We want a die-cast toy robot that folds by hand into a round coin case. It's for children of six and up, and for the parents who'll keep it on a desk. Folded, it should pass for a gold stack of coins, with no face showing. It has to go in a pocket, so no more than 36 mm across and 72 mm tall. Unfolded, I want at least 85 mm of robot with everything raised, and no more than 130 g empty. No batteries, no tools, nothing to take off and lose.

It carries eight Japanese coins, either 100 yen (22.6 mm across, 1.7 thick) or 10 yen (23.5 across, 1.5 thick). You should be able to take them out one at a time with a thumb. It has to stand by itself with the case open, full or empty, and hold whatever pose a child gives it, still after 3,000 folds. Children will lean on whatever opens: it must take 20 N at its far edge in any direction when open, and a 90 N pull. It has to pass ISO 8124-1.

We're a consumer brand with no factory, so a contract maker builds it and we pay for the tooling. Plan on 100,000 a year. It'll sell for around 5,000 yen, so I need it out of the factory for less than 1,000 yen, packed. Bear in mind that every extra tool comes out of our launch budget. How it folds and what goes inside are up to you.

The designer's answer:

### What the brief fixes

The largest coin is 23.5 mm across and the case may be 36 mm, so 12.5 mm is left for both walls and everything that folds into them. Eight coins need 8 × 1.7 = 13.6 mm of height. The hard load is 20 N on the open lid: its far corner is about 38 mm from the hinge, which makes 760 N mm at a hinge with a few millimetres of room.

### Where the limbs go

| Question | Chosen | Rejected, and why |
|---|---|---|
| Legs when folded | Strips in the case's wall | Stowed upright below the coins: a leg reaches 28 mm above its ankle, so the case grows from 64 to 92 mm |
| Feet | Two half discs that close into the case's base | Feet as wide as the leg (11.6 mm) reach 5.8 mm back; the open lid puts the weight about 8 mm back |
| Hips | 12 mm slide | Fixed legs: 83 mm tall, under the 85 asked |
| Coins | Sprung stack under a lip | Loose in a cup: they all tip out together |
| Lid hinge's anchor | Zinc strap to the floor | The same strap in ABS: 62 MPa in its shank, against about 40 that ABS bears |

The radius adds up from the middle: coin 11.75, clearance 0.13, wall 0.7, arm recess 3.4, together 16 mm. The case is therefore 32 mm across. Its height is 9.9 (feet) + 0.25 (gap) + 33 (body) + 21 (lid) = 64.2 mm.

Standing, the body's underside is 28 mm up, the lid's top is at 82 and the raised visor at 95. The visor is the front of the lid's top with a deep skirt. Shut, it hides the face.

Each foot is 32 mm long. With the lid open, about 27 g hangs some 33 mm behind the centre: 27 × 33 / 112 = 8 mm, inside the feet's 16 mm.

The feet have one cost in handling. A foot's corner swings 0.2 mm past the centre plane, just where the other foot's sole lies once folded, so one leg must be pushed home before the other foot is folded.

### Letting out one coin

An acetal follower pushes the stack up against a lip that runs a little more than halfway round. The front rim is 2 mm below the lip. One 1.7 mm coin passes, but two 10-yen coins (3.0 mm) do not. A notch behind bares the top coin's edge for the thumb.

The spring is 0.5 mm wire with 33 coils at 5.3 mm mean diameter: 70,000 × 0.5⁴ / (8 × 5.3³ × 33) = 0.11 N/mm. Compressed 31 mm when empty and 45 mm when full, it gives 3.4 and 5 N. The coins weigh 0.4 N.

### A hinge that a child leans on

Open to 110°, the lid's tab meets a bridge about 2 mm inside the pin, so the bridge takes 760 / 2 = 380 N upward, and the pin presses down with about as much. The pin is 1.2 × 8 and lies in half-round seats in the body's ribs: 380 / (1.2 × 2.2) = 144 MPa of bearing pressure. A hinge strap closes the seats from above, carries the bridge and is screwed to the floor in line with the load. No plastic holds the lid on, and no hole for its pin shows outside.

A sprung tongue on the coin cup holds the lid shut. It gives about 7 N/mm and is pressed in 0.55 mm, on a 50° slope: 7 × 0.55 × 1.19 = 4.6 N before friction.

### Holding a pose

A plain rivet loosens as its hole wears. A slotted spring pin keeps pressing outward, so the pivots use those. The friction torques are estimates to be tested.

| Joint | Needs | Has |
|---|---|---|
| Visor | 6 g at 10 mm: 0.6 mN m | 5 to 15 mN m |
| Shoulder | 3 g at 13 mm: 0.4 mN m | 10 to 25 mN m |
| Elbow | 1 g at 5 mm: 0.05 mN m | 5 to 15 mN m |
| Ankle | foot hanging, under 1 mN m; standing, a heel stop | 20 to 50 mN m |
| Hip | 0.6 N a leg, with coins | about 4 N |
| Lid | 27 g at about 20 mm: 5 mN m | its pin only lies in seats; it rests shut or at its 110° stop |

At each hip a steel leaf inside the body presses on the wall with two arms of about 4.4 N, and pulls the leg against the outside: 4 × 4.4 × 0.23 = 4 N. The leg's 10 mm key runs in a 22 mm slot, whose ends stop the slide.

The lid still lacks friction: before release, its hinge must be given 10 mN m, about twice what the lid needs, and must still hold it after 3,000 folds.

### Materials and tools

Filled solid, a 32 × 64 mm zinc drum would weigh about 340 g, so all the large castings are cored.

| Pieces | Material | Process, and what it asks |
|---|---|---|
| Body, lid, visor, arms, legs, feet, foot plates | Zinc, gold finish | Hot-chamber die casting; walls of about 1 mm in the hollow pieces, mostly 0.55 to 1° of draft, pin holes drilled |
| Hinge strap | Zinc, nickel finish | Die casting, with slides for the saddles and the screw's hole |
| Head | ABS, gold finish | Moulding; carries little load, so it can be light |
| Coin cup, cup floor | ABS | Moulding; snaps together |
| Follower, leg carriers | Acetal | Moulding; they slide |
| Coin spring | 304 stainless | Coiled |
| Friction leaves | 301 spring strip | Stamped |

Zinc beats aluminium here: it fills 0.7 mm walls from a fast hot-chamber machine and plates well. The coin cup, its floor and the follower have gate flats sunk 0.5 mm, which keep the gate's stub out of their fits.

The cost aim decides the limbs. Left and right are the same pieces turned half round, which saves seven tools. Nine spring pins in five sizes and seven screws of one size (ST2.2 × 6.5) are bought. There are no wires.

### Putting it together

1. Press each leaf onto its carrier and slide the carrier down in front of two posts in the body. They back it against the screwdriver.
2. Pin the foot plate to the leg and screw on the foot. Lay the leg in its channel and screw it to the carrier.
3. Pin the forearms to the upper arms, and the arms to the body. The shoulder holes are blind, so their pins can't be knocked through.
4. Clip the strap into the cup's floor. Put follower and spring into the cup, and snap the floor in.
5. Screw the head into the lid, pin on the visor, set the lid on the coin store and fit its pin.
6. Lower all this into the body and drive two screws from below.

For service, the same two screws release the lid and the coin store together.

### Check against the brief

| Target | Verdict |
|---|---|
| Folded, 36 × 72 mm at most | Met: 32 × 64.2 |
| Standing, 85 mm at least | Met: 95, visor upright |
| 130 g at most, empty | To be tested: estimated at 100 to 112 g |
| Eight coins | Met: 13.6 mm in a 14.1 mm stroke |
| One at a time, by thumb | To be tested; the opening passes only one |
| Stands with the lid open | To be tested: weight about 8 mm back, feet reach 16 |
| Poses hold after 3,000 folds | Limbs and visor: to be tested. Lid: not met, it falls from half open |
| 20 N on the open lid or visor | Not yet met: no margin at the visor's edge; see below |
| 90 N pull | To be tested: about 140 MPa estimated in the strap's caps; the visor's pins need the same test. That is for a straight pull. Across the open lid's edge, 90 × 38 = 3,420 N mm would take the hinge far past yield: the buyer must say which way the pull acts, and if it is this way, the hinge needs a new design |
| ISO 8124-1 | To be tested |
| Looks like coins, no face | Face: met, the visor hides it. Coins: to be tested with buyers; the grooves run on across the arms and legs, but the lid and base are plain and the limbs' outlines stay visible |
| No batteries, tools or loose pieces | Met |
| 100,000 a year | To be confirmed with the maker; no made piece is machined from stock |
| Under 1,000 yen | Not costed; served by shared limbs, one screw size and plastic inside. Nor is the tooling, with nine dies, five moulds and a stamping tool if none are combined: the maker must quote both before release |

The lid's hinge is the weak spot. At 20 N the corners of tab, strap and floor are estimated at 200 MPa, against a yield of 220. The same push on the raised visor's edge, 42 mm from the hinge, takes them to about 220, which leaves no margin. The visor's own pins and stop, 18 mm from that edge, take 20 × 18 = 360 N mm; their stress must still be worked out. A sideways 20 N puts about 130 MPa across the thin lips outside the pin's seats, and beds the seats' edges in. That is too much to pay for a hinge without visible holes: before release, tab, strap, floor and lips must be thickened, within the 4 mm across and 18 g still left, until 20 N on the visor's edge, 45 mm from the hinge in a 36 mm case, leaves a clear margin to yield at 20 × 45 = 900 N mm, and the first castings must prove it. The model doesn't have these changes yet: its lid hinge still lacks both the friction and the thickening.

design.py (build123d, millimetres) builds the pieces and their assembly, and ends with product, the parts list, where each made piece names the folder of its shop programs. Its other words: bodies: what moves as one, the first standing still; joins: how the copies of a body hold; joints: a tree, each at 0 in the pose drawn; holds_by: the pair that keeps a setting, or hand, or load; flexible: thin and springy; stops: copies that meet at the end of a range; followers: pushed along until they touch; springs: their two ends; order: each copy with the way it comes from, and how far; show: about six seconds of the product at work; limbs: a latch, tab or flap that bends as part of its piece; carries: the load of its use; yearly: how many are made in a year; spec: the ratings, loads, sizes and flows of such a product. Part 1 of 2:

FILE: design.py
from functools import cache
from math import atan, cos, degrees, pi, radians, sin, sqrt, tan

from build123d import *


# A die-cast toy that folds from a robot into a round coin case. The lid's hinge is on -y, the face looks to +y.
# The arms and legs lie in the body's wall, and the feet are the two halves of the case's base.

R = 16  # body, lid, visor and feet
PLAY, GAP = 0.1, 0.2  # a side in forks and channels, and where one piece swings past another
WALL, SKIN = 1.2, 1  # of mouldings, and of flat plates
CORNER, LEAD_IN = 0.5, 0.3  # inside the castings, and on what is pushed together
DRAFT, CORE_DRAFT, SLIDE_DRAFT = 1, 0.8, 0.55  # degrees: as a rule, on deep cores, on faces that guide
SLOPE, CORE_SLOPE, SLIDE_SLOPE = (tan(radians(angle)) for angle in (DRAFT, CORE_DRAFT, SLIDE_DRAFT))

# Slotted spring pins, JIS B 2808: diameter, length. A pin springs against all its holes, stays with the
# piece that holds most of its length, and turns with friction in the other.
ELBOW_PIN = (1.4, 5)
VISOR_PIN, LID_PIN, SHOULDER_PIN, ANKLE_PIN = (1.2, 4), (1.2, 8), (1, 9), (1.5, 10)
PIN_GRIP = 0.04  # over the drilled hole; free, a pin is 0.1 to 0.2 over
PIN_LONG = 0.5  # as sold, a pin may be so much over its length
DRILL_POINT = 118

# Countersunk tapping screws, ISO 7050 ST2.2 x 6.5, with their seats and pilot holes
SCREW_D, SCREW_L, SCREW_PITCH, HEAD_D, HEAD_H = 2.2, 6.5, 0.8, 3.8, 1.1
PILOT_DEPTH, PILOT_LEAD, BOSS_D, SEAT_T = 5.2, 0.15, 4.4, 1.9
PLASTIC_PILOT, ZINC_PILOT = (1.75, SLOPE), (2, SLIDE_SLOPE)  # diameter and taper; in zinc the screw forms 40 to 50% of its thread

# Body: z = 0 at its underside
BODY_H, BODY_EDGE = 33, 0.2
GROOVE_PITCH, GROOVE_COUNT = 2.8, 7
GROOVE_W, GROOVE_FLOOR_W, GROOVE_DEPTH = 0.7, 0.2, 0.4
GROOVES = [BODY_H - GROOVE_PITCH * (k + 1) for k in range(GROOVE_COUNT)]
RECESS_TOP, CHANNEL_TOP = GROOVES[0] + GROOVE_W / 2 + PLAY, GROOVES[2]
ROOM_R, PAD_R, PAD_Z, STRAP_Z = 14.95, 3.5, 1.3, SEAT_T  # pads on the floor for the coin store and the hinge strap
ROOM_LOW_X, ROOM_HIGH_X, LEDGE_Z = 10.25, 11.95, 25.5  # flats behind the channels and the recesses
NOOK_Y, NOOK_Z = 7, 20.6  # the corners beside the channels are cored out above the leaves' way
DECK_R, DECK_Z, REBATE_Z = ROOM_R - PLAY, BODY_H - SKIN, 31.7  # the coin cup's deck hangs clear of the rebate's floor

# The lid's hinge
HINGE_Y, HINGE_DROP = -14, 2.1
HINGE_Z = BODY_H - HINGE_DROP
TAB_W, TAB_L, TAB_ROUND, NOTCH_DEPTH = 5.5, 4.7, 1.5, 5.1
RELIEF_R = 2.6  # rounds the body's edge on each side of the notch
KNUCKLE_Y, HINGE_RIB_W = -12.7, 2.5  # inner face of the tab and of the ribs beside it
TAB_ROOM = TAB_W / 2 + PLAY + GAP  # what the head leaves free on each side
SEAT_X, SEAT_DRAFT = (LID_PIN[1] + PIN_LONG) / 2 + PLAY, 3  # the pin's half-round seats in the ribs, with flanks that lead it in
STOP_RISE, RIM_CLEAR = 0.9, 0.1  # open, the tab's tail lies level so far above the pin, and the rim clears the wall

# Hinge strap, in the body's coordinates. Its two caps close the pin's seats, and its bridge stops the tab's tail.
# 20 N on the open lid's edge put 380 N on the bridge, in line with the strap's screw, and press the pin down into the ribs
STRAP_Y, STRAP_D, STRAP_W, STRAP_BACK_Y = -11.9, 2.8, 11.2, KNUCKLE_Y + GAP
YOKE_Z, SHANK_TOP, SILL_Z, STRAP_TOP = 22.5, 24, 28.4, 36
CAP_Z, CAP_TIP, SADDLE, SADDLE_X = REBATE_Z + PLAY, 0.8, 0.2, LID_PIN[1] / 2 - PLAY

# Lid: z = 0 at the seam
LID_H, SEAM_CHAMFER = 21, 0.3
SEAM_LAND_Y, SEAM_RISE = 12, 0.2  # the lid lands on the front of its rim; behind that, the rim rises within its chamfer
RIM_R, RIM_CHAMFER, GROUND_DEPTH = 14.2, 1, 0.9
SIGN_H, SIGN_EDGE = 0.6, 0.15
SIGN_X, SIGN_Y, SIGN_ROUND, SIGN_END_Y = 9.4, 9, 3.8, 4.3
COUNTER_X, COUNTER_Y0, COUNTER_Y1, COUNTER_ROUND = 5.4, 1.9, 4.8, 1.2
BAR_X, BAR_W, BAR_L = 2.35, 1.9, 22.8
GRAIN_PITCH, GRAIN_R, GRAIN_H = 0.8, 0.38, 0.15
GOLDEN_ANGLE = 137.5
LID_ROOM_R = 15
CHEEK_IN, CHEEK_OUT, CHEEK_DROP, CHEEK_END = 12.4, 13.8, 7.2, 5.5  # they take the visor's pins
BOSS_Y, BOSS_Z = -3.4, 13.8  # for the head's screw
BEAD_R, CATCH_Z, CATCH_R, CATCH_W = 14.6, 2.3, 15.25, 10  # a bead in the front wall, which slopes up into a recess

# Visor: z = 0 on its axis
VISOR_DROP, SPLIT_R = 3, 4.6
VISOR_Z = LID_H - VISOR_DROP
EAR_R = VISOR_DROP * sqrt(2)  # the tips of the lid's rim lie on this circle, and stop the visor upright
GROUND = VISOR_DROP - GROUND_DEPTH
ROOF = GROUND - SKIN
SKIRT_DROP = 7.6
SKIRT_CORNER_Y, NICK_W, NICK_DEPTH = 11, 6, 0.5  # under the skirt, a nick in the lid's wall takes a fingernail

# Head, in the lid's coordinates
FACE_R, FACE_Y, FACE_BACK_Y, BROW_Z, FACE_RELIEF = 11.7, 1.3, 2, 16.3, 0.5
COLLAR_R, COLLAR_Z, HEAD_RIB_X = BEAD_R - PLAY, 9.2, 2.2
GUARD_W, GUARD_R, GUARD_Z, GUARD_RAMP, GUARD_LAND = 7, 12.6, 5.4, 1.3, 0.5  # a rib under the collar keeps the top coin home
EYE_X, EYE_Z, EYE_W, EYE_H, EYE_FRAME = 4.9, 14.2, 6.4, 3, 0.7
NOSE_Z, NOSE_W, NOSE_H, NOSE_ANGLE = 12.2, 3, 2.5, 72
MOUTH_Z, MOUTH_W, MOUTH_H = 11.3, 7, 0.7

# Arms: each piece about its own pivot, x outward, hanging down
SHOULDER_X, SHOULDER_Z, ELBOW_X = 14, 28.4, 14.2
ELBOW_OUT = ELBOW_X - SHOULDER_X
# The shoulder's hole is blind, with 0.8 of zinc outside each end. It starts in a cast notch on the face's side
SPOT_Y, SPOT_W, SPOT_SINK = SHOULDER_PIN[1] / 2 + PLAY, 1.6, 1.2
ARM_W, ARM_BACK, TONGUE_W = 6, 1.4, 2.6
FORK_DEPTH, BUTT_X = ARM_BACK + GAP, 1  # from the elbow to the fork's floor, and to the nose that butts on it
UPPER_ARM_L, FOREARM_L, NAIL_L, NAIL_X = 15.3, 9, 0.9, 0.65
POCKET_W, POCKET_L, POCKET_DEPTH = 3.6, 5.2, 1.7
RECESS_X = ELBOW_X - ARM_BACK - GAP

# Legs and feet: about the ankle, x outward
ANKLE_X, LEG_W, LEG_BACK, HIP_TRAVEL = 12.85, 11.6, 1.4, 12
FOOT_T, FOOT_IN, FOOT_CHAMFER = 9.9, 3.15, 0.8
SOLE = ANKLE_X - GAP  # folded, the soles face each other across the centre line
BASE_GAP = 0.25  # between the folded feet and the body
ANKLE_Z = -FOOT_IN - BASE_GAP  # on the body, with the leg pushed home
STAND = SOLE - ANKLE_Z + HIP_TRAVEL  # the body's underside above the floor
CHANNEL_X = ANKLE_X - LEG_BACK
SLOT_Z = 2.2  # on the body, the lower end of the arm's slot in the leg
PIP_X, PIP_Z, PIP_D, PIP_H = -0.3, 4, 1.6, 0.12  # on each side of the leg
PIP_WAY_Z = ANKLE_Z + PIP_Z + PIP_D / 2 + GAP  # on the body: up to here the channel is wider by the pips
FOOT_WALL, PLATE_R, PLATE_T, FOOT_SCREW_Z = 1.1, 15.2, 0.9, -6.5
LUG_W, LUG_R, HEEL_X = 4, 1.5, 2  # the plate's lug in the leg's fork

# Hip slide, in the body's x
KEY_W, KEY_L, KEY_Z = 4.2, 10, 6.6  # KEY_Z: its middle, with the leg drawn out
KEY_X, LEG_KEY_Z = RECESS_X - SEAT_T, KEY_Z + HIP_TRAVEL - ANKLE_Z
RAIL_X, RAIL_W, CARRIER_W, CARRIER_T, LEAF_X = 9.7, 1, 9, 2, 8.9
POST_X, POST_Y, POST_W, POST_Z, POST_PLAY = 5.3, 3.6, 1.8, 8.5, 0.15  # two posts hold a carrier in its slot for the screw
LEAF_T, LEAF_W, LEAF_BEND_R = 0.25, 7.8, 1.5
LEAF_HOLE, LEAF_GRIP, LEAF_SEAT = 4.4, 0.08, 0.4  # the leaf is pressed onto a collar of the carrier's boss
LEAF_ARM_W = LEAF_W * tan(pi / 8)  # a side of its eight-sided middle
LEAF_FLAT, LEAF_ARM, LEAF_TOE = 8.2, 4.6, 1.1
LEAF_ANGLE, LEAF_FREE = 14, 5  # each arm is pressed back 0.55 and gives 4.4 N: a leg slides at 4 N, and carries 0.6 N

# Coin store, in the body's coordinates, for eight coins of 100 yen (22.6 x 1.7) or nine of 10 yen (23.5 x 1.5)
COIN_D, COIN_STACK, COIN_GAP = 23.5, 14.1, 2
CUP_Y, BORE_R, CUP_R = 0.7, 11.95, 13.1
GATE_SINK = 0.5  # cup, floor and follower are gated on a sunk flat, which keeps the stub out of their fits
LIP_R, LIP_END, LIP_Z = 9.8, 1.5, LEDGE_Z + WALL + COIN_STACK
RIM_RAMP, THUMB_W, THUMB_DEPTH = 0.55, 10, 1.2  # a sunk coin rides up the ramp; a notch at the back bares the top coin's edge
SKIRT_R, SKIRT_X, SKIRT_Z = 13.6, 10.1, 20.7
FLOOR_R, FLOOR_RIM_Y, FLOOR_RIB_Z = BORE_R + PLAY / 2, 6.4, 14
HOOK_X, HOOK_W, HOOK_Z, HOOK_H, HOOK_R = 7.85, 1.7, 22.3, 1.3, 12.65  # four hooks of the floor snap 0.5 into the skirts
JAW_GAP, JAW_Z, JAW_NOSE, JAW_HEEL_Y = 2, 17.5, 2.3, -10.7  # two jaws of the floor carry the hinge strap until it is screwed
SNAP_W, SNAP_SLIT, SNAP_ROOT_Z, SNAP_TOP_Z, SNAP_LEAN, SNAP_TIP, SNAP_NECK = 8, 1, 26.2, 37.6, 0.75, 0.6, 1
BARB_R, BARB_LAND, BARB_ANGLE, BARB_PRESS = 15.15, 0.2, 50, 0.04  # 7 N/mm, and the bead presses it 0.6 in: about 5 N to open
BARB_SLOPE = tan(radians(BARB_ANGLE))
BARB_Z = BODY_H + CATCH_Z + (BARB_R - BEAD_R - BARB_PRESS) / BARB_SLOPE
STEM_D, STEM_BORE, STEM_L, STEM_PLAY, WELL_WALL = 8.9, 6.2, 22.5, 0.15, 1
FOLLOWER_CHAMFER = 0.6  # leads it back past the cut-down rim
SPRING_D, SPRING_WIRE, SPRING_FREE, SPRING_COILS = 5.8, 0.5, 68, 33  # 3.4 N empty and 5 N full, which bears a sliding thumb
SPRING_Z = PAD_Z + WALL
SPRING_L = LIP_Z - WALL - SPRING_Z

# Ranges, in degrees from folded
LID_RANGE, VISOR_RANGE, SHOULDER_RANGE, ANKLE_RANGE, SNAP_RANGE = 110, 90, 98, 90, 4.5
ELBOW_RANGE = int(2 * degrees(atan(FORK_DEPTH / ARM_BACK)))

VISOR_POSE, SHOULDER_POSE = 73, 53
ELBOW_POSE = {"right": 27, "left": 44}

UP = (Align.CENTER, Align.CENTER, Align.MIN)
DOWN = (Align.CENTER, Align.CENTER, Align.MAX)
CUT, KEEP = Mode.SUBTRACT, Mode.INTERSECT
FAR = 50  # past every piece


def block(xs, ys, zs, mode=Mode.ADD):
    """A box between three pairs of planes."""
    with Locations((sum(xs) / 2, sum(ys) / 2, sum(zs) / 2)):
        Box(*(abs(b - a) for a, b in (xs, ys, zs)), mode=mode)


def cone(z0, z1, r0, r1, y=0, mode=Mode.ADD):
    """A drafted upright round."""
    with Locations((0, y, z0)):
        Cone(r0, r1, z1 - z0, align=UP, mode=mode)


def prism(plane, corners, half=FAR, mode=Mode.ADD):
    """An outline, drawn out to both sides of its plane."""
    with BuildSketch(plane) as outline:
        Polygon(*corners, align=None)
    extrude(outline.sketch, half, both=True, mode=mode)


def flats(z0, z1, x0, x1, mode=KEEP):
    """What lies between two drafted flats at plus and minus x."""
    prism(Plane.XZ, [(-x0, z0), (x0, z0), (x1, z1), (-x1, z1)], mode=mode)


def side_pocket(x, width, z0, z1, depth=6, taper=DRAFT, mode=Mode.ADD):
    """A pocket whose floor lies at x and which opens toward +x."""
    grow = depth * tan(radians(taper))
    with BuildSketch(Plane.YZ.offset(x + depth)) as mouth:
        with Locations((0, (z0 + z1) / 2)):
            Rectangle(width + 2 * grow, z1 - z0 + 2 * grow)
    extrude(mouth.sketch, -depth, taper=taper, mode=mode)


def ring_grooves(heights, axis_x=0):
    """The grooves of the ribbed band, about the body's axis."""
    flank = (GROOVE_W - GROOVE_FLOOR_W) / 2
    x = axis_x + R
    with BuildSketch(Plane.XZ) as sections:
        with Locations(*[(x, z) for z in heights]):
            Polygon((-GROOVE_DEPTH, -GROOVE_FLOOR_W / 2), (GROOVE_DEPTH, -GROOVE_W / 2 - flank),
                    (GROOVE_DEPTH, GROOVE_W / 2 + flank), (-GROOVE_DEPTH, GROOVE_FLOOR_W / 2), align=None)
    revolve(sections.sketch, Axis((axis_x, 0, 0), (0, 0, 1)), mode=CUT)


def pin_hole(plane, pin):
    """A drilled hole for a spring pin, right through along the plane's normal."""
    with Locations(plane):
        Cylinder(pin[0] / 2, FAR, mode=CUT)


def blind_hole(plane, pin):
    """A drilled hole that ends behind a spring pin whose middle lies in the plane. It opens along the normal."""
    r = pin[0] / 2
    with Locations(plane.offset(-pin[1] / 2 - PLAY)):
        Cylinder(r, FAR, align=UP, mode=CUT)
        Cone(0, r, r / tan(radians(DRILL_POINT / 2)), align=DOWN, mode=CUT)


def screw_seat(plane, depth=SEAT_T):
    """Countersink and clearance hole for an ISO 7050 head that lies flush in the plane."""
    mouth, hole, sunk = HEAD_D / 2 + PLAY, SCREW_D / 2 + PLAY, HEAD_H - PLAY
    with BuildSketch(Plane(plane.origin, x_dir=plane.x_dir, z_dir=-plane.y_dir)) as half:
        Polygon((0, 0), (0, -depth), (hole, -depth), (hole, -sunk), (mouth, mouth - hole - sunk), (mouth, 0), align=None)
    revolve(half.sketch, Axis(plane.origin, plane.z_dir), mode=CUT)


def pilot_hole(plane, pilot, depth=PILOT_DEPTH):
    """A cored hole with a lead-in, in which a tapping screw forms its thread."""
    r, slope = pilot[0] / 2, pilot[1]
    with Locations(plane):
        Cone(r - depth * slope, r, depth, align=DOWN, mode=CUT)
        Cone(r - PILOT_LEAD, r + PILOT_LEAD, 2 * PILOT_LEAD, align=DOWN, mode=CUT)


def wall_section(pivot_x, back, width):
    """Plan of a limb that lies in the wall: curved like the body, its sides drafted both ways from the pivot."""
    half, front = width / 2, R - pivot_x + 1
    with BuildSketch() as plan:
        Polygon((-back, -half + back * SLOPE), (0, -half), (front, -half + front * SLOPE),
                (front, half - front * SLOPE), (0, half), (-back, half - back * SLOPE), align=None)
        with Locations((-pivot_x, 0)):
            Circle(R, mode=KEEP)
    return plan.sketch


# ---------------------------------------------------------------- body


@cache
def body_room():
    """The hollow of the body, with the hinge's notch and the seats for the lid's pin."""
    notch, pin_r, post_face = TAB_W / 2 + PLAY, LID_PIN[0] / 2, LEAF_X - CARRIER_T - POST_PLAY
    with BuildPart() as post:
        with BuildSketch(Plane.XY.offset(SKIN)):
            with Locations((POST_X, 0)):
                Rectangle(post_face - POST_X, POST_W, align=(Align.MIN, Align.CENTER))
        extrude(amount=POST_Z - SKIN, taper=DRAFT)
        chamfer(post.faces().sort_by(Axis.Z)[-1].edges().sort_by(Axis.X)[-1], CORNER)
    with BuildPart() as room:
        flats(NOOK_Z, BODY_H, ROOM_HIGH_X - (BODY_H - NOOK_Z) * SLIDE_SLOPE, ROOM_HIGH_X, mode=Mode.ADD)
        web = NOOK_Y + (LEDGE_Z - NOOK_Z) * SLOPE
        prism(Plane.YZ, [(-web, NOOK_Z), (web, NOOK_Z), (NOOK_Y, LEDGE_Z), (-NOOK_Y, LEDGE_Z)], mode=CUT)
        flats(SKIN, LEDGE_Z, ROOM_LOW_X - (LEDGE_Z - SKIN) * SLIDE_SLOPE, ROOM_LOW_X, mode=Mode.ADD)
        cone(0, BODY_H, ROOM_R - BODY_H * CORE_SLOPE, ROOM_R, mode=KEEP)
        fillet(room.faces().sort_by(Axis.Z)[0].edges(), CORNER)
        # the screws' pads, and the posts behind the legs' carriers
        for y, top in ((CUP_Y, PAD_Z), (STRAP_Y, STRAP_Z)):
            cone(SKIN, top, PAD_R + top - SKIN, PAD_R, y=y, mode=CUT)
        with PolarLocations(0, 2), Locations((0, POST_Y), (0, -POST_Y)):
            add(post.part, mode=CUT)
        # a rib behind each side of the notch
        grow = REBATE_Z * CORE_SLOPE
        with BuildSketch():
            with Locations(*[(s * (notch + HINGE_RIB_W / 2), KNUCKLE_Y + grow) for s in (1, -1)]):
                Rectangle(HINGE_RIB_W + 2 * grow, R, align=(Align.CENTER, Align.MAX))
        extrude(amount=REBATE_Z, taper=CORE_DRAFT, mode=CUT)
        # rebate for the coin cup's deck
        with Locations((0, 0, REBATE_Z)):
            Cylinder(ROOM_R, BODY_H - REBATE_Z, align=UP)
        # the notch, and a seat for each end of the pin
        mouth, floor = notch + NOTCH_DEPTH * SLOPE, BODY_H - NOTCH_DEPTH
        prism(Plane.XZ.offset(R), [(-notch, floor), (notch, floor), (mouth, BODY_H), (-mouth, BODY_H)], half=R / 4)
        funnel = pin_r + HINGE_DROP * tan(radians(SEAT_DRAFT))
        with BuildSketch(Plane.YZ):
            with Locations((HINGE_Y, HINGE_Z)):
                Circle(pin_r)
                Polygon((-pin_r, 0), (pin_r, 0), (funnel, HINGE_DROP), (-funnel, HINGE_DROP), align=None)
        extrude(amount=SEAT_X, both=True)
    return room.part


@cache
def body_side():
    """The leg's channel, the arm's recess above it, and the slot for the leg's key, on the +x side."""
    with BuildPart() as side:
        side_pocket(CHANNEL_X, LEG_W + 2 * PLAY, -1, CHANNEL_TOP)
        side_pocket(CHANNEL_X, LEG_W + 2 * (PLAY + PIP_H), -1, PIP_WAY_Z)
        side_pocket(RECESS_X, ARM_W + 2 * PLAY, CHANNEL_TOP - 1, RECESS_TOP)
        block((RAIL_X, CHANNEL_X), (-KEY_W / 2 - GAP, KEY_W / 2 + GAP), (KEY_Z - KEY_L / 2, KEY_Z + KEY_L / 2 + HIP_TRAVEL))
    return side.part


@cache
def hinge_relief():
    """The corner that the lid's rim sweeps as it opens."""
    with BuildPart() as relief:
        with BuildSketch(Plane.YZ):
            with Locations((RELIEF_R - R, BODY_H - RELIEF_R)):
                Rectangle(R, R, align=(Align.MAX, Align.MIN))
                Circle(RELIEF_R, mode=CUT)
        extrude(amount=R, both=True)
    return relief.part


@cache
def make_body(drilled=True):
    """The ribbed drum that carries everything else."""
    with BuildPart() as body:
        Cylinder(R, BODY_H, align=UP)
        chamfer(body.faces().sort_by(Axis.Z)[0].edges(), BODY_EDGE)
        ring_grooves(GROOVES)
        add(body_room(), mode=CUT)
        with PolarLocations(0, 2):
            add(body_side(), mode=CUT)
        add(hinge_relief(), mode=CUT)
        for y in (CUP_Y, STRAP_Y):
            screw_seat(Plane((0, y, 0), z_dir=(0, 0, -1)))
        for s in (1, -1):
            # the notch runs out through the wall, and leaves no skin beside the drill
            with BuildSketch(Plane.XZ.offset(-SPOT_Y)):
                SlotCenterPoint((s * R, SHOULDER_Z), (s * SHOULDER_X, SHOULDER_Z), SPOT_W)
            extrude(amount=-R / 2, taper=-2 * DRAFT, mode=CUT)
            # a cast cone centres the drill, and its rim leads the pin in
            with Locations(Plane((s * SHOULDER_X, SPOT_Y, SHOULDER_Z), z_dir=(0, 1, 0))):
                Cone(0, SPOT_SINK / 2, SPOT_SINK / 2, align=DOWN, mode=CUT)
            if drilled:
                blind_hole(Plane((s * SHOULDER_X, 0, SHOULDER_Z), z_dir=(0, 1, 0)), SHOULDER_PIN)
    return body.part


def strap_neck(grow):
    """The strap's section between the jaws: its round front opens them, and its square back is caught and clocked."""
    r = STRAP_D / 2 + grow
    with BuildSketch() as neck:
        Circle(r)
        Rectangle(2 * r, r, align=(Align.CENTER, Align.MAX))
    return neck.sketch


@cache
def make_hinge_strap():
    """Stands on the body's floor behind the coins, and ties the lid's hinge down to it."""
    half, window, pin_r = STRAP_W / 2, TAB_W / 2 + GAP, LID_PIN[0] / 2
    peg, boss_top = pin_r - PLAY / 2, STRAP_Z + PILOT_DEPTH
    tip_y, tip_z = HINGE_Y - peg, CAP_Z + CAP_TIP
    with BuildPart() as caps:
        prism(Plane.YZ, [(tip_y, CAP_Z), (STRAP_BACK_Y, CAP_Z), (STRAP_BACK_Y, tip_z + STRAP_BACK_Y - tip_y), (tip_y, tip_z)], half=half)
        # under each cap, a saddle enters the seat and bears on the pin
        block((-SADDLE_X, SADDLE_X), (tip_y, HINGE_Y + peg), (HINGE_Z + pin_r - SADDLE, CAP_Z))
        pin_hole(Plane.YZ.shift_origin((0, HINGE_Y, HINGE_Z)), LID_PIN)
        block((-window, window), (-R, R), (0, FAR), mode=CUT)
        Cylinder(DECK_R, 2 * FAR, mode=KEEP)
    with BuildPart() as strap:
        # the yoke, with a window for the tab's tail under its bridge; its front follows the coins
        shoulder_z = YOKE_Z + half - STRAP_D / 2
        with BuildSketch(Plane.XZ.offset(-STRAP_BACK_Y)):
            Polygon((-STRAP_D / 2, YOKE_Z), (STRAP_D / 2, YOKE_Z), (half, shoulder_z), (half, STRAP_TOP),
                    (-half, STRAP_TOP), (-half, shoulder_z), align=None)
            with Locations((0, SILL_Z)):
                RectangleRounded(2 * window, HINGE_Z + STOP_RISE - SILL_Z, LEAD_IN, align=(Align.CENTER, Align.MIN), mode=CUT)
        extrude(amount=STRAP_BACK_Y / 2)
        with Locations((0, CUP_Y)):
            Cylinder(BORE_R + GAP, 2 * FAR, mode=CUT)
        add(caps.part)
        # the shank, with a boss for the screw, and a collar on each side of the jaws of the cup's floor
        shank = STRAP_D / 2
        with BuildSketch(Plane.XZ.offset(-STRAP_Y)):
            Polygon((0, STRAP_Z), (BOSS_D / 2 - LEAD_IN, STRAP_Z), (BOSS_D / 2, STRAP_Z + LEAD_IN), (BOSS_D / 2, boss_top),
                    (shank, boss_top + 2 * SKIN), (shank, SHANK_TOP - LEAD_IN), (shank - LEAD_IN, SHANK_TOP), (0, SHANK_TOP), align=None)
            with Locations((shank, FLOOR_RIB_Z - GAP - SKIN / 2), (shank, JAW_Z + GAP + SKIN / 2)):
                Rectangle(2 * CORNER, SKIN)
        revolve(axis=Axis((0, STRAP_Y, 0), (0, 0, 1)))
        extrude(strap_neck(0).moved(Pos(0, STRAP_Y, FLOOR_RIB_Z - GAP)), JAW_Z - FLOOR_RIB_Z + 2 * GAP)
        pilot_hole(Plane((0, STRAP_Y, STRAP_Z), z_dir=(0, 0, -1)), ZINC_PILOT)
    return strap.part


# ---------------------------------------------------------------- lid, visor and head


@cache
def sign():
    """The currency sign that is cast across the top."""
    with BuildSketch() as bowl:
        with Locations((0, (SIGN_Y - COUNTER_Y0) / 2)):
            RectangleRounded(2 * SIGN_X, SIGN_Y + COUNTER_Y0, SIGN_ROUND)
        with Locations((0, (COUNTER_Y0 + COUNTER_Y1) / 2)):
            RectangleRounded(2 * COUNTER_X, COUNTER_Y1 - COUNTER_Y0, COUNTER_ROUND, mode=CUT)
        with Locations((BAR_X, SIGN_END_Y)):
            Rectangle(R, R, align=(Align.MIN, Align.MAX), mode=CUT)
        with Locations((BAR_X, 0)):
            Rectangle(BAR_W, BAR_L)
    with BuildSketch() as whole:
        with PolarLocations(0, 2):
            add(bowl.sketch)
    return whole.sketch


@cache
def raised_sign():
    """The sign on its ground, about the visor's axis."""
    with BuildPart() as raised:
        extrude(sign().moved(Pos(Z=GROUND)), SIGN_H)
        chamfer(raised.faces().sort_by(Axis.Z)[-1].edges(), SIGN_EDGE)
    return raised.part


def stipple(side, ground):
    """Grains on the ground round the sign, on the visor (side 1) or on the lid (-1). They lie on a sunflower's spiral, which shows no rows."""
    split_y, count = sqrt(SPLIT_R**2 - GROUND**2), round(pi * ((CHEEK_OUT - GRAIN_R) / GRAIN_PITCH) ** 2)
    spots = [Rot(Z=k * GOLDEN_ANGLE) * Pos(GRAIN_PITCH * sqrt(k / pi), 0, 0) for k in range(count)]
    free = [at for at in spots if side * (at.position.Y - split_y) > GRAIN_R + GAP + PLAY and sign().distance_to(at.position) > GRAIN_R]
    with BuildSketch() as base:
        RegularPolygon(GRAIN_R, 3)
    grain = loft([base.face(), Vertex(0, 0, GRAIN_H)], mode=Mode.PRIVATE)
    with Locations(*[Pos(Z=ground) * at for at in free]):
        add(grain)


def top_of_case(bottom, top):
    """The outside that lid and visor share: a drum with a chamfered rim round a sunk ground."""
    with BuildSketch(Plane.XZ) as half:
        Polygon((0, bottom), (R - SEAM_CHAMFER, bottom), (R, bottom + SEAM_CHAMFER), (R, top - RIM_CHAMFER), (R - RIM_CHAMFER, top),
                (RIM_R, top), (RIM_R, top - GROUND_DEPTH), (0, top - GROUND_DEPTH), align=None)
    revolve(half.sketch, Axis.Z)


@cache
def visor_opening(inset):
    """What the visor takes of the drum, seen from the side: an ear about its axis, and the skirt."""
    ear = EAR_R - inset
    with BuildPart() as opening:
        with BuildSketch(Plane.YZ):
            Circle(ear)
            Polygon((0, -ear), (SKIRT_CORNER_Y + 2 * inset, -SKIRT_DROP), (R + 2, -SKIRT_DROP), (R + 2, ear), (0, ear), align=None)
        extrude(amount=R + 2, both=True)
    return opening.part


@cache
def fixed_top(grow):
    """What stays with the lid between the ears. Its edge is an arc about the visor's axis, so that the visor rolls past it."""
    split, cheek = SPLIT_R + grow, CHEEK_OUT + grow
    with BuildPart() as top:
        with BuildSketch(Plane.YZ):
            Circle(split)
            Polygon((split, 0), (0, 0), (0, split), (-R, split), (-R, -SKIRT_DROP), (split + SKIRT_DROP * SLOPE, -SKIRT_DROP), align=None)
        extrude(amount=cheek, both=True)
        with BuildSketch():
            Circle(RIM_R - PLAY + grow)
            Rectangle(2 * R, R, align=(Align.CENTER, Align.MAX))
        extrude(amount=R, both=True, mode=KEEP)
    return top.part


@cache
def lid_room():
    """The hollow of the lid, less the cheeks, the rib behind the tab, the boss for the head and the catch's bead."""
    roof, cheek_z = VISOR_Z + ROOF, VISOR_Z - CHEEK_DROP
    with BuildPart() as bead:
        block((-SNAP_W / 2, SNAP_W / 2), (0, R), (0, CATCH_Z + SKIN))
        cone(0, CATCH_Z, LID_ROOM_R + PLAY, BEAD_R, mode=CUT)
        cone(CATCH_Z, CATCH_Z + SKIN, BEAD_R, BEAD_R + SKIN * BARB_SLOPE, mode=CUT)
    with BuildPart() as room:
        cone(0, roof, LID_ROOM_R, LID_ROOM_R - roof * CORE_SLOPE)
        fillet(room.faces().sort_by(Axis.Z)[-1].edges(), CORNER)
        with BuildSketch(Plane.XY.offset(roof)):
            with PolarLocations(CHEEK_IN, 2):
                Rectangle(R - CHEEK_IN, 2 * CHEEK_END, align=(Align.MIN, Align.CENTER))
        extrude(amount=cheek_z - roof, taper=DRAFT, mode=CUT)
        grow = roof * SLIDE_SLOPE
        with BuildSketch(Plane.XY.offset(roof)):
            with Locations((0, KNUCKLE_Y + grow)):
                Rectangle(TAB_W + 2 * grow, R, align=(Align.CENTER, Align.MAX))
        extrude(amount=-roof, taper=SLIDE_DRAFT, mode=CUT)
        cone(BOSS_Z, roof, BOSS_D / 2, BOSS_D / 2 + (roof - BOSS_Z) * 2 * SLOPE, y=BOSS_Y, mode=CUT)
        add(bead.part, mode=CUT)
    return room.part


@cache
def lid_catch():
    """The recess in the lid's front wall that the coin cup's barb snaps into. Its floor slopes like the barb, and can't hook a coin."""
    top_of_ramp = CATCH_Z + (CATCH_R - BEAD_R) / BARB_SLOPE
    with BuildPart() as catch:
        cone(CATCH_Z, top_of_ramp, BEAD_R, CATCH_R)
        cone(top_of_ramp, VISOR_Z, CATCH_R, CATCH_R + VISOR_Z * SLIDE_SLOPE)
        flats(CATCH_Z, VISOR_Z, CATCH_W / 2, CATCH_W / 2 + VISOR_Z * SLOPE)
        block((-R, R), (-R, CUP_R), (0, LID_H), mode=CUT)
    return catch.part


@cache
def nail_nick():
    """The nick in the lid's front wall by which the shut visor is lifted."""
    edge = VISOR_Z - SKIRT_DROP
    with BuildPart() as nick:
        prism(Plane.XZ.offset(-R), [(-NICK_W / 2, edge), (NICK_DEPTH - NICK_W / 2, edge - NICK_DEPTH),
                                    (NICK_W / 2 - NICK_DEPTH, edge - NICK_DEPTH), (NICK_W / 2, edge)], half=WALL)
    return nick.part


def from_open_lid():
    """Where the hinge's axis and the body's directions lie on the lid when it is wide open."""
    return Pos(0, HINGE_Y, -HINGE_DROP) * Rot(-LID_RANGE, 0, 0)


@cache
def rim_relief():
    """What the rim gives up on each side of the tab, so that the lid doesn't lever on the body's wall, open or shut."""
    with BuildPart() as wall:
        with Locations(from_open_lid() * Pos(0, -HINGE_Y, 0)):
            Cylinder(R + RIM_CLEAR, TAB_L, align=DOWN)
        prism(Plane.YZ, [(SEAM_LAND_Y, 0), (-R, SEAM_RISE), (-R, 0)])
        block((PLAY - TAB_W / 2, TAB_W / 2 - PLAY), (-FAR, FAR), (-FAR, FAR), mode=CUT)
    return wall.part


@cache
def bridge_way():
    """What the strap's bridge sweeps of the tab. It leaves a round knuckle, and the tail's face that meets the bridge."""
    knuckle = KNUCKLE_Y - HINGE_Y
    with BuildPart() as way:
        with BuildSketch(Plane.YZ):
            with Locations((HINGE_Y, -HINGE_DROP)):
                Rectangle(2 * TAB_L, TAB_L, align=(Align.CENTER, Align.MAX))
                with Locations(Rot(Z=-LID_RANGE) * Pos(0, STOP_RISE)):
                    Rectangle(FAR, FAR, align=(Align.CENTER, Align.MAX), mode=CUT)
                Circle(knuckle, mode=CUT)
        extrude(amount=TAB_W, both=True)
    return way.part


@cache
def make_lid(drilled=True):
    """The smooth upper shell, with the fixed part of the top and the hinge's tab."""
    with BuildPart() as tab:
        with BuildSketch(Plane.YZ) as side:
            with Locations((-R, SEAM_CHAMFER)):
                Rectangle(R + KNUCKLE_Y, TAB_L + SEAM_CHAMFER, align=(Align.MIN, Align.MAX))
            fillet(side.vertices().group_by(Axis.Y)[0].sort_by(Axis.X)[0], TAB_ROUND)
        extrude(amount=TAB_W, both=True)
        flats(-TAB_L, SEAM_CHAMFER, TAB_W / 2 - (TAB_L + SEAM_CHAMFER) * SLIDE_SLOPE, TAB_W / 2)
        Cylinder(R, FAR, mode=KEEP)
        add(bridge_way(), mode=CUT)
        ring_grooves([GROOVES[0] - BODY_H])
    with BuildPart() as opening:
        add(visor_opening(0))
        add(split(fixed_top(0), Plane.XY.offset(GROUND), Keep.BOTTOM, mode=Mode.PRIVATE), mode=CUT)
    with BuildPart() as raised:
        add(raised_sign())
        add(fixed_top(0), mode=KEEP)
    with BuildPart() as lid:
        top_of_case(0, LID_H)
        add(rim_relief(), mode=CUT)
        add(tab.part)
        add(lid_room(), mode=CUT)
        with Locations((0, 0, VISOR_Z)):
            add(opening.part, mode=CUT)
            add(raised.part)
        add([lid_catch(), nail_nick()], mode=CUT)
        pilot_hole(Plane((0, BOSS_Y, BOSS_Z), z_dir=(0, 0, -1)), ZINC_PILOT)
        if drilled:
            pin_hole(Plane.YZ.shift_origin((0, HINGE_Y, -HINGE_DROP)), LID_PIN)
            pin_hole(Plane.YZ.shift_origin((0, 0, VISOR_Z)), VISOR_PIN)
        stipple(-1, VISOR_Z + GROUND)
    return lid.part


@cache
def visor_room():
    """The hollow of the visor, with a flat inside each ear."""
    bottom, roof = -SKIRT_DROP - 1, ROOF
    with BuildPart() as room:
        cone(bottom, roof, LID_ROOM_R, LID_ROOM_R - (roof - bottom) * 1.5 * SLOPE)
        flats(bottom, roof, CHEEK_OUT + GAP + (roof - bottom) * SLIDE_SLOPE, CHEEK_OUT + GAP)
    return room.part


@cache
def make_visor(drilled=True):
    """The flap: the front of the top, with a skirt that covers the face and an ear at each side."""
    with BuildPart() as visor:
        top_of_case(-VISOR_Z, VISOR_DROP)
        add(raised_sign())
        add(visor_opening(GAP), mode=KEEP)
        add(visor_room(), mode=CUT)
        add(fixed_top(GAP), mode=CUT)
        if drilled:
            pin_hole(Plane.YZ, VISOR_PIN)
        stipple(1, GROUND)
    return visor.part


def skull(wall):
    """The head's half drum with its sloping forehead, or, with a wall, the hollow in it."""
    top, bottom = VISOR_Z + ROOF - 3 * PLAY - wall, COLLAR_Z
    lean = (top - bottom) * SLOPE
    with BuildPart() as drum:
        cone(bottom, top, FACE_R - wall, FACE_R - wall - lean, y=FACE_Y)
        prism(Plane.YZ, [(FACE_BACK_Y + wall, bottom), (R, bottom), (FACE_Y + FACE_R, BROW_Z - wall), (SPLIT_R, top),
                         (FACE_BACK_Y + wall + lean, top)], mode=KEEP)
    return drum.part


@cache
def make_head():
    """The face under the visor, on a collar that closes the lid above the coins."""
    with BuildPart() as features:
        with BuildSketch(Plane.XZ):
            with Locations((EYE_X, EYE_Z), (-EYE_X, EYE_Z)):
                RectangleRounded(EYE_W, EYE_H, EYE_H / 3)
                RectangleRounded(EYE_W - 2 * EYE_FRAME, EYE_H - 2 * EYE_FRAME, EYE_FRAME, mode=CUT)
            with Locations((0, NOSE_Z)):
                Trapezoid(NOSE_W, NOSE_H, NOSE_ANGLE, align=(Align.CENTER, Align.MIN))
            with Locations((0, MOUTH_Z)):
                SlotOverall(MOUTH_W, MOUTH_H)
        extrude(amount=-R)
        with Locations((0, FACE_Y)):
            Cylinder(FACE_R + FACE_RELIEF, FAR, mode=KEEP)
            Cylinder(FACE_R - WALL / 2, FAR, mode=CUT)
    with BuildPart() as guard:
        # its ramp pushes a coin home as the lid shuts
        outer, lean = COLLAR_R - PLAY - CUP_Y, (COLLAR_Z - GUARD_Z) * SLOPE
        with BuildSketch(Plane.XZ.offset(-CUP_Y)):
            Polygon((GUARD_R - lean, COLLAR_Z), (GUARD_R, GUARD_Z + GUARD_RAMP), (outer - lean - GUARD_LAND, GUARD_Z),
                    (outer - lean, GUARD_Z), (outer, COLLAR_Z), align=None)
        revolve(axis=Axis((0, CUP_Y, 0), (0, 0, 1)), revolution_arc=180)
        flats(GUARD_Z, COLLAR_Z, GUARD_W / 2 - lean, GUARD_W / 2)
    seat_z = BOSS_Z - SEAT_T
    with BuildPart() as head:
        # the collar's notch is clocked by the lid's rib
        with Locations((0, 0, COLLAR_Z)):
            Cylinder(COLLAR_R, SKIN, align=UP)
        block((-TAB_ROOM, TAB_ROOM), (-R, KNUCKLE_Y + PLAY + GAP), (0, LID_H), mode=CUT)
        add(skull(0))
        add(skull(WALL), mode=CUT)
        add([features.part, guard.part])
        # a hollow tower carries the screw up to the lid's boss, and two ribs tie it to the face
        lean = (BOSS_Z - COLLAR_Z) * SLOPE
        for s in (1, -1):
            with BuildSketch(Plane.XY.offset(COLLAR_Z)):
                with Locations((s * HEAD_RIB_X, BOSS_Y)):
                    Rectangle(SKIN + 2 * lean, FACE_BACK_Y + WALL / 2 - BOSS_Y, align=(Align.CENTER, Align.MIN))
            extrude(amount=BOSS_Z - COLLAR_Z, taper=DRAFT)
        cone(COLLAR_Z, BOSS_Z, BOSS_D / 2 + WALL + PLAY, BOSS_D / 2 + WALL, y=BOSS_Y)
        cone(COLLAR_Z, seat_z, BOSS_D / 2 + PLAY, BOSS_D / 2, y=BOSS_Y, mode=CUT)
        screw_seat(Plane((0, BOSS_Y, seat_z), z_dir=(0, 0, -1)))
    return head.part


# ---------------------------------------------------------------- arms


def arm_bar(length, pivot_x):
    """A bar of the arm's section that hangs from a rounded knuckle."""
    back = pivot_x - RECESS_X - GAP
    with BuildSketch(Plane.XZ) as side:
        with Locations((-back, back)):
            Rectangle(back + R - pivot_x, back + length, align=(Align.MIN, Align.MAX))
        fillet(side.vertices().group_by(Axis.Y)[-1], back)
    extrude(side.sketch, ARM_W, both=True)
    extrude(wall_section(pivot_x, back, ARM_W), FAR, both=True, mode=KEEP)


@cache
def make_upper_arm(drilled=True):
    """Ribbed like the wall that it lies in."""
    elbow = -UPPER_ARM_L
    with BuildPart() as arm:
        arm_bar(UPPER_ARM_L + FORK_DEPTH, SHOULDER_X)
        # the tongue: round inside, with a nose outside that butts when the arm is straight
        for s in (1, -1):
            block((-R, R), (s * TONGUE_W / 2, s * R), (-FAR, elbow + FORK_DEPTH), mode=CUT)
        with BuildSketch(Plane.XZ):
            with Locations((ELBOW_OUT, elbow)):
                Polygon((0, 0), (-R, 0), (-R, -FORK_DEPTH), (BUTT_X, -FORK_DEPTH), (0, -ARM_BACK), align=None)
                Circle(ARM_BACK, mode=CUT)
        extrude(amount=ARM_W, both=True, mode=CUT)
        ring_grooves([z - SHOULDER_Z for z in GROOVES[1:]], -SHOULDER_X)
        if drilled:
            pin_hole(Plane.XZ, SHOULDER_PIN)
            pin_hole(Plane.XZ.shift_origin((ELBOW_OUT, 0, elbow)), ELBOW_PIN)
    return arm.part


@cache
def make_forearm(drilled=True):
    """Forked at the elbow, with a lip by which a fingernail lifts the folded arm."""
    fork = TONGUE_W / 2 + PLAY
    with BuildPart() as arm:
        arm_bar(FOREARM_L + NAIL_L, ELBOW_X)
        block((-R, R), (-fork, fork), (-FORK_DEPTH, R), mode=CUT)
        # nail lip, and the pocket in the inner face
        block((-R, NAIL_X), (-R, R), (-R, -FOREARM_L), mode=CUT)
        with BuildSketch(Plane.YZ.offset(-ARM_BACK)):
            with Locations((0, -(FOREARM_L + FORK_DEPTH) / 2)):
                RectangleRounded(POCKET_W, POCKET_L, CORNER)
        extrude(amount=POCKET_DEPTH, taper=3 * DRAFT, mode=CUT)
        ring_grooves([GROOVES[-1] - SHOULDER_Z + UPPER_ARM_L], -ELBOW_X)
        if drilled:
            pin_hole(Plane.XZ, ELBOW_PIN)
    return arm.part


# ---------------------------------------------------------------- legs and feet


@cache
def leg_slot():
    """The slot in the leg in which the folded arm lies."""
    with BuildPart() as slot:
        side_pocket(RECESS_X - ANKLE_X, ARM_W + 2 * PLAY, SLOT_Z - ANKLE_Z, BODY_H)
    return slot.part


@cache
def make_leg(drilled=True):
    """A strip of the wall, ribbed above and forked below, with a key on its back that runs in the body's slot."""
    section = wall_section(ANKLE_X, LEG_BACK, LEG_W)
    with BuildPart() as leg:
        extrude(section, CHANNEL_TOP - PLAY - ANKLE_Z)
        # the knuckle is the wall's own curve, turned about the ankle
        revolve(split(section, Plane.YZ, mode=Mode.PRIVATE), Axis.Y, 180)
        block((-R, -LEG_BACK), (-R, R), (-R, R), mode=CUT)
        block((-R, R), (-LUG_W / 2 - PLAY, LUG_W / 2 + PLAY), (-R, LUG_R + GAP), mode=CUT)
        add(leg_slot(), mode=CUT)
        ring_grooves([z - ANKLE_Z for z in GROOVES[3:]], -ANKLE_X)
        block((KEY_X - ANKLE_X, -LEG_BACK), (-KEY_W / 2, KEY_W / 2), (LEG_KEY_Z - KEY_L / 2, LEG_KEY_Z + KEY_L / 2))
        screw_seat(Plane((RECESS_X - ANKLE_X, 0, LEG_KEY_Z), z_dir=(1, 0, 0)))
        for s in (1, -1):
            with Locations(Plane((PIP_X, s * (LEG_W / 2 - PLAY), PIP_Z), z_dir=(0, s, 0))):
                Cone(PIP_D / 2 + PLAY, PIP_D / 2 - PIP_H, PLAY + PIP_H, align=UP)
        if drilled:
            pin_hole(Plane.XZ, ANKLE_PIN)
    return leg.part


@cache
def make_leg_carrier():
    """About its screw, in the body's x: two rails make a pocket for the leaf, and a lug on each runs in the slot."""
    tail = RECESS_X - SCREW_L - GAP
    with BuildPart() as carrier:
        block((LEAF_X - CARRIER_T, LEAF_X), (-CARRIER_W / 2, CARRIER_W / 2), (-KEY_L / 2, KEY_L / 2))
        for s in (1, -1):
            rail = (s * (KEY_L / 2 - RAIL_W), s * KEY_L / 2)
            block((LEAF_X, RAIL_X), (-CARRIER_W / 2, CARRIER_W / 2), rail)
            block((RAIL_X, KEY_X), (-KEY_W / 2, KEY_W / 2), rail)
        with Locations(Plane.YZ.offset(tail)):
            Cylinder(KEY_W / 2, KEY_X - tail, align=UP)
        collar = (LEAF_HOLE + LEAF_GRIP) / 2
        with Locations(Plane.YZ.offset(LEAF_X + LEAF_SEAT)):
            Cylinder(collar, LEAF_SEAT, align=DOWN)
            Cone(collar, KEY_W / 2, LEAF_SEAT, align=UP)
        pilot_hole(Plane.YZ.offset(KEY_X), PLASTIC_PILOT, KEY_X - tail)
    return carrier.part


@cache
def make_friction_leaf():
    """Lies on z = 0. Each arm rises to a crest that rubs on the body's wall, and ends in a toe that turns away."""
    rise = radians(LEAF_ANGLE)
    knee = Vector(LEAF_FLAT / 2, LEAF_T / 2)
    crest = knee + Vector(cos(rise), sin(rise)) * LEAF_ARM
    toe = crest + Vector(cos(rise), -sin(rise)) * LEAF_TOE
    with BuildPart() as leaf:
        with BuildSketch(Plane.XZ):
            with BuildLine():
                FilletPolyline(*[(-p.X, p.Y) for p in (toe, crest, knee)], knee, crest, toe, radius=LEAF_BEND_R + LEAF_T / 2)
            trace(line_width=LEAF_T)
        extrude(amount=LEAF_W / 2, both=True)
        # the arms are narrow, so that they bend as much as the middle does beside its hole
        with BuildSketch():
            RegularPolygon(LEAF_W / 2, 8, major_radius=False, rotation=22.5)
            Rectangle(FAR, LEAF_ARM_W)
            Circle(LEAF_HOLE / 2, mode=CUT)
        extrude(amount=R, both=True, mode=KEEP)
    return leaf.part


def foot_disc(x0, x1, r0, r1, mode=Mode.ADD):
    """A drafted round about the foot's centre, from x0 out to x1."""
    with Locations(Plane((x0, 0, -ANKLE_X), z_dir=(1, 0, 0), x_dir=(0, 0, -1))):
        Cone(r0, r1, x1 - x0, align=UP, mode=mode)


@cache
def foot_room():
    """The hollow of the foot, with the plate's rebate and the leg's notch."""
    inner, seat, floor = -FOOT_IN, PLATE_T - FOOT_IN, FOOT_T - FOOT_IN - SKIN
    notch, lean, sole = LEG_W / 2 + GAP, (floor - seat) * SLOPE, FOOT_WALL - SOLE
    with BuildPart() as rebate:
        with BuildSketch(Plane.YZ.offset(inner)):
            add(plate_outline(PLAY))
        extrude(amount=PLATE_T)
    with BuildPart() as opening:
        # its floor follows the leg's curve
        with BuildSketch(Plane.XY.offset(-LEG_BACK)):
            Polygon((inner, -notch - FOOT_IN * SLOPE), (FOOT_IN, -notch + FOOT_IN * SLOPE), (R, 0),
                    (FOOT_IN, notch - FOOT_IN * SLOPE), (inner, notch + FOOT_IN * SLOPE), align=None)
            with Locations((-ANKLE_X, 0)):
                Circle(R + GAP, mode=KEEP)
        extrude(amount=R)
    with BuildPart() as room:
        foot_disc(seat, floor, R - FOOT_WALL, R - FOOT_WALL - lean)
        prism(Plane.XZ, [(seat, sole), (floor, sole + lean), (floor, R), (seat, R)], mode=KEEP)
        fillet(room.edges() - room.faces().sort_by(Axis.X)[0].edges(), CORNER)
        with Locations(Plane((inner + SEAT_T, 0, FOOT_SCREW_Z), z_dir=(1, 0, 0))):
            Cone(BOSS_D / 2, BOSS_D / 2 + FOOT_T * 2 * SLOPE, FOOT_T, align=UP, mode=CUT)
        add([rebate.part, opening.part])
    return room.part


def plate_outline(grow):
    """The foot's plate, seen along the foot's axis."""
    with BuildSketch() as outline:
        with Locations((0, -ANKLE_X)):
            Circle(PLATE_R + grow)
        with Locations((0, R - PLATE_R - SOLE - grow)):
            Rectangle(FAR, FAR, align=(Align.CENTER, Align.MIN), mode=KEEP)
    return outline.sketch


@cache
def make_foot():
    """Half of the case's base, standing on its cut edge."""
    inner, outer = -FOOT_IN, FOOT_T - FOOT_IN
    with BuildPart() as foot:
        foot_disc(inner, outer, R, R - FOOT_T * SLIDE_SLOPE)
        chamfer(foot.faces().sort_by(Axis.X)[-1].edges(), FOOT_CHAMFER)
        # the sole's chamfer leads one folded foot past the other
        prism(Plane.XZ, [(inner, -SOLE), (outer - LEAD_IN, -SOLE), (outer, LEAD_IN - SOLE), (outer, R), (inner, R)], mode=KEEP)
        add(foot_room(), mode=CUT)
        pilot_hole(Plane((inner + SEAT_T, 0, FOOT_SCREW_Z), z_dir=(-1, 0, 0)), ZINC_PILOT)
    return foot.part


@cache
def make_foot_plate(drilled=True):
    """Closes the foot and carries it on the ankle pin. The lug's heel stops the sole flat, and the plate's edge stops it folded."""
    inner, top, shelf = -FOOT_IN, LUG_R + GAP, -LEG_BACK
    root = FOOT_SCREW_Z + BOSS_D / 2 + GAP
    with BuildPart() as plate:
        with BuildSketch(Plane.YZ.offset(inner)):
            add(plate_outline(0))
            with Locations((0, -LEG_BACK)):
                Rectangle(LEG_W + 2 * GAP, R, align=(Align.CENTER, Align.MIN), mode=CUT)
        extrude(amount=PLATE_T)
        with BuildSketch(Plane.XZ):
            Circle(LUG_R)
            Polygon((inner, shelf), (inner, FOOT_SCREW_Z), (inner + SEAT_T, FOOT_SCREW_Z), (inner + SEAT_T, root), (0, root + GAP), (HEEL_X, shelf),
                    (HEEL_X, top), (HEEL_X / 2, top), (0, LUG_R), (-LUG_R, 0), (-LUG_R, shelf), align=None)
        extrude(amount=LUG_W / 2, both=True)
        with Locations(Plane((inner, 0, FOOT_SCREW_Z), z_dir=(1, 0, 0))):
            Cylinder(BOSS_D / 2 + PLAY, SEAT_T, align=UP)
        screw_seat(Plane((inner, 0, FOOT_SCREW_Z), z_dir=(-1, 0, 0)))
        if drilled:
            pin_hole(Plane.XZ, ANKLE_PIN)
    return plate.part


# ---------------------------------------------------------------- coin store


@cache
def cup_bore():
    """The coins' room, up to the lip."""
    with BuildPart() as bore:
        with Locations((0, CUP_Y, SKIRT_Z)):
            Cone(BORE_R + (LIP_Z - SKIRT_Z) * SLIDE_SLOPE, BORE_R, LIP_Z - SKIRT_Z, rotation=(0, 0, 90), align=UP)
    return bore.part


@cache
def tongue_gap():
    """The gap in the front of the cup in which the tongue stands. The slit on each side of it ends round."""
    with BuildPart() as gap:
        block((-R, R), (LIP_R, R), (SNAP_ROOT_Z, LIP_Z))
        flats(SNAP_ROOT_Z, LIP_Z, SNAP_W / 2 + SNAP_SLIT, SNAP_W / 2 + SNAP_SLIT + (LIP_Z - SNAP_ROOT_Z) * SLOPE)
        with BuildSketch(Plane.XZ.offset(-R)):
            with Locations(*[(s * (SNAP_W + SNAP_SLIT) / 2, SNAP_ROOT_Z) for s in (1, -1)]):
                Circle(SNAP_SLIT / 2)
        extrude(amount=R - LIP_R)
    return gap.part


@cache
def strap_window():
    """The window in the back of the cup in which the hinge strap stands."""
    top, half = STRAP_TOP + LEAD_IN, STRAP_W / 2 + GAP
    wide = half + (top - SKIRT_Z) * SLIDE_SLOPE
    with BuildPart() as window:
        prism(Plane.XZ.offset(R), [(-wide, SKIRT_Z), (wide, SKIRT_Z), (half, top), (-half, top)], half=R / 2)
    return window.part


@cache
def hook_windows():
    """The windows in the skirts for the floor's hooks."""
    with BuildPart() as windows:
        for s in (1, -1):
            x = s * HOOK_X
            block((x - HOOK_W / 2 - PLAY, x + HOOK_W / 2 + PLAY), (-FAR, FAR), (HOOK_Z, HOOK_Z + HOOK_H))
    return windows.part

@cache
def make_coin_cup():
    """A tube for the coins, with a lip that holds them down and a sprung tongue that holds the lid shut."""
    top, rim_z = LIP_Z + SKIN, LIP_Z - COIN_GAP
    with BuildPart() as tongue:
        # it leans out, so that it clears the coins when the lid presses its barb in
        inner, outer = BORE_R + (LIP_Z - SNAP_ROOT_Z) * SLIDE_SLOPE, SKIRT_R - (DECK_Z - SNAP_ROOT_Z) * SLIDE_SLOPE
        barb, tip = BARB_R - CUP_Y, inner + SNAP_LEAN
        neck = tip + SNAP_NECK - PLAY
        with BuildSketch(Plane.XZ.offset(-CUP_Y)):
            Polygon((inner, SNAP_ROOT_Z), (outer, SNAP_ROOT_Z), (neck, BARB_Z - (barb - neck) / BARB_SLOPE), (barb, BARB_Z),
                    (barb, BARB_Z + BARB_LAND), (tip + SNAP_TIP, SNAP_TOP_Z), (tip, SNAP_TOP_Z), align=None)
        revolve(axis=Axis((0, CUP_Y, 0), (0, 0, 1)), revolution_arc=180)
        flats(SNAP_ROOT_Z, SNAP_TOP_Z, SNAP_W / 2, SNAP_W / 2 - (SNAP_TOP_Z - SNAP_ROOT_Z) * SLOPE)
        block((-R, R), (0, R), (0, FAR), mode=KEEP)
    with BuildPart() as cup:
        # the skirts hang between the body's flats, the deck is centred in its rebate, and the collar stands in the lid
        cone(SKIRT_Z, DECK_Z, SKIRT_R - (DECK_Z - SKIRT_Z) * SLIDE_SLOPE, SKIRT_R, y=CUP_Y)
        flats(SKIRT_Z, DECK_Z, SKIRT_X - (DECK_Z - SKIRT_Z) * SLIDE_SLOPE, SKIRT_X)
        with Locations((0, 0, DECK_Z)):
            Cylinder(DECK_R, BODY_H - DECK_Z, align=UP)
        block((DECK_R - GATE_SINK, R), (-R, R), (DECK_Z, BODY_H), mode=CUT)
        cone(BODY_H, top, CUP_R, CUP_R - (top - BODY_H) * CORE_SLOPE, y=CUP_Y)
        add(cup_bore(), mode=CUT)
        with Locations((0, CUP_Y)):
            Cylinder(LIP_R, 2 * FAR, mode=CUT)
        # the front of the rim is cut down and ramped, and lets one coin out
        with BuildPart(mode=CUT):
            cone(rim_z - RIM_RAMP - GAP, rim_z, BORE_R - GAP, BORE_R + RIM_RAMP, y=CUP_Y)
            block((-R, R), (-R, R), (rim_z, FAR))
            block((-R, R), (CUP_Y + LIP_END, R), (0, FAR), mode=KEEP)
        notch_z = LIP_Z - THUMB_DEPTH
        prism(Plane.XZ.offset(R), [(-THUMB_W / 2, notch_z), (THUMB_W / 2, notch_z), (THUMB_W / 2 + THUMB_DEPTH, top), (-THUMB_W / 2 - THUMB_DEPTH, top)],
              half=R - LIP_END, mode=CUT)
        add([strap_window(), hook_windows(), hinge_relief(), tongue_gap()], mode=CUT)
        add(tongue.part)
    return cup.part


@cache
def make_cup_floor():
    """About the coins' axis: the floor of the cup, with a well for the follower's stem and the spring."""
    under, well, strap_y = LEDGE_Z - WALL, STEM_D / 2 + STEM_PLAY, STRAP_Y - CUP_Y
    taper, boss = (LEDGE_Z - PAD_Z) * SLIDE_SLOPE, PILOT_DEPTH + SKIN
    rim, lean = FLOOR_R + (LEDGE_Z - HOOK_Z) * SLIDE_SLOPE, (under - FLOOR_RIB_Z) * SLIDE_SLOPE
    with BuildPart() as hooks:
        cone(HOOK_Z, HOOK_Z + HOOK_H, HOOK_R + LEAD_IN, FLOOR_R)
        cone(HOOK_Z, LEDGE_Z, HOOK_R, HOOK_R - GAP, mode=KEEP)
        with BuildSketch():
            with Locations((HOOK_X, 0), (-HOOK_X, 0)):
                Rectangle(HOOK_W, FAR)
        extrude(amount=LEDGE_Z, mode=KEEP)
    with BuildPart() as jaws:
        # two ribs run back from the well, and their barbs snap 0.4 behind the strap's neck
        nose_y, heel_y = strap_y - JAW_NOSE, JAW_HEEL_Y - (under - JAW_Z) * SLOPE
        with BuildSketch(Plane.YZ):
            Polygon((-well / 2, under), (-well / 2, FLOOR_RIB_Z), (nose_y, FLOOR_RIB_Z), (nose_y, JAW_Z), (heel_y, JAW_Z), (JAW_HEEL_Y, under), align=None)
        extrude(amount=R, both=True)
        flats(FLOOR_RIB_Z, under, STRAP_D / 2 + SKIN, STRAP_D / 2 + SKIN + lean)
        flats(FLOOR_RIB_Z, under, JAW_GAP / 2, JAW_GAP / 2 - lean, mode=CUT)
        extrude(strap_neck(PLAY / 2).moved(Pos(Y=strap_y)), FAR, mode=CUT)
    with BuildPart() as rib:
        # at the front, it takes the catch's pull
        prism(Plane.YZ, [(well, under), (well, FLOOR_RIB_Z), (rim - SKIN, HOOK_Z), (rim - SKIN, under)])
        flats(FLOOR_RIB_Z, under, SKIN / 2, SKIN / 2 + lean)
    with BuildPart() as floor:
        cone(HOOK_Z, LEDGE_Z, rim, FLOOR_R)
        chamfer(floor.faces().sort_by(Axis.Z)[-1].edges(), LEAD_IN)
        add(hooks.part)
        # hollow below; its rim is left off over the legs' carriers and before the strap
        cone(HOOK_Z, under, rim - SKIN, rim - SKIN - PLAY, mode=CUT)
        block((-R, R), (-FLOOR_RIM_Y, FLOOR_RIM_Y), (0, under), mode=CUT)
        block((-STRAP_W / 2, STRAP_W / 2), (-R, 0), (0, under), mode=CUT)
        block((-SKIRT_X, SKIRT_X - GATE_SINK), (JAW_HEEL_Y, R), (0, FAR), mode=KEEP)
        add([rib.part, jaws.part])
        cone(PAD_Z, under, well + WELL_WALL - taper, well + WELL_WALL)
        cone(SPRING_Z, LEDGE_Z, well - taper, well, mode=CUT)
        cone(LEDGE_Z - LEAD_IN - PLAY, LEDGE_Z, well - PLAY, well + LEAD_IN, mode=CUT)
        # the screw's boss is also the spring's spigot
        cone(SPRING_Z, PAD_Z + boss, BOSS_D / 2 + PLAY, BOSS_D / 2)
        chamfer(floor.faces().filter_by(Axis.Z).filter_by_position(Axis.Z, SPRING_Z + 1, FLOOR_RIB_Z - 1).edges(), LEAD_IN)
        pilot_hole(Plane((0, 0, PAD_Z), z_dir=(0, 0, -1)), PLASTIC_PILOT, boss)
    return floor.part


@cache
def make_coin_follower():
    """z = 0 on the face that carries the coins. The stem keeps it level and houses the spring."""
    taper = STEM_L * SLIDE_SLOPE
    with BuildPart() as follower:
        Cylinder(COIN_D / 2, WALL, align=DOWN)
        chamfer(follower.faces().sort_by(Axis.Z)[0].edges(), FOLLOWER_CHAMFER)
        block((COIN_D / 2 - GATE_SINK, R), (-R, R), (-WALL, 0), mode=CUT)
        cone(-WALL - STEM_L, -WALL, STEM_D / 2 - taper, STEM_D / 2)
        chamfer(follower.faces().sort_by(Axis.Z)[0].edges(), LEAD_IN)
        cone(-WALL - STEM_L, -WALL, STEM_BORE / 2 + taper, STEM_BORE / 2, mode=CUT)
    return follower.part


@cache
def make_coin_spring():
    with BuildPart() as spring:
        Cylinder(SPRING_D / 2, SPRING_L, align=UP)
        Cylinder(SPRING_D / 2 - SPRING_WIRE, SPRING_L, align=UP, mode=CUT)
    return spring.part


# ---------------------------------------------------------------- bought parts


def spring_pin(d, length):
    """A slotted spring pin along z, about its middle, closed as it sits in its hole."""
    with BuildPart() as pin:
        Cylinder((d + PIN_GRIP) / 2, length)
        chamfer(pin.edges().filter_by(GeomType.CIRCLE), 0.1)
        Cylinder(0.3 * d, length, mode=CUT)
        Box(d, 0.1, length, align=(Align.MIN, Align.CENTER, Align.CENTER), mode=CUT)
    return pin.part


def make_visor_pin():
    return spring_pin(*VISOR_PIN)


def make_lid_pin():
    return spring_pin(*LID_PIN)


def make_shoulder_pin():
    return spring_pin(*SHOULDER_PIN)


def make_elbow_pin():
    return spring_pin(*ELBOW_PIN)


def make_ankle_pin():
    return spring_pin(*ANKLE_PIN)


def make_screw():
    """z = 0 on the top of the head."""
    head, shank = HEAD_D / 2, SCREW_D / 2
    with BuildPart() as screw:
        with BuildSketch(Plane.XZ):
            Polygon((0, 0), (0, -SCREW_L), (0.2, -SCREW_L), (shank, 1.5 - SCREW_L), (shank, -HEAD_H),
                    (head, head - shank - HEAD_H), (head, 0), align=None)
        revolve(axis=Axis.Z)
        for plane in (Plane.XZ, Plane.YZ):
            prism(plane, [(-0.95, 0), (-0.3, -1), (0.3, -1), (0.95, 0)], half=0.2, mode=CUT)
    return screw.part


# ---------------------------------------------------------------- the toy, posed

SIDES = {"right": Rot(0, 0, 0), "left": Rot(0, 0, 180)}
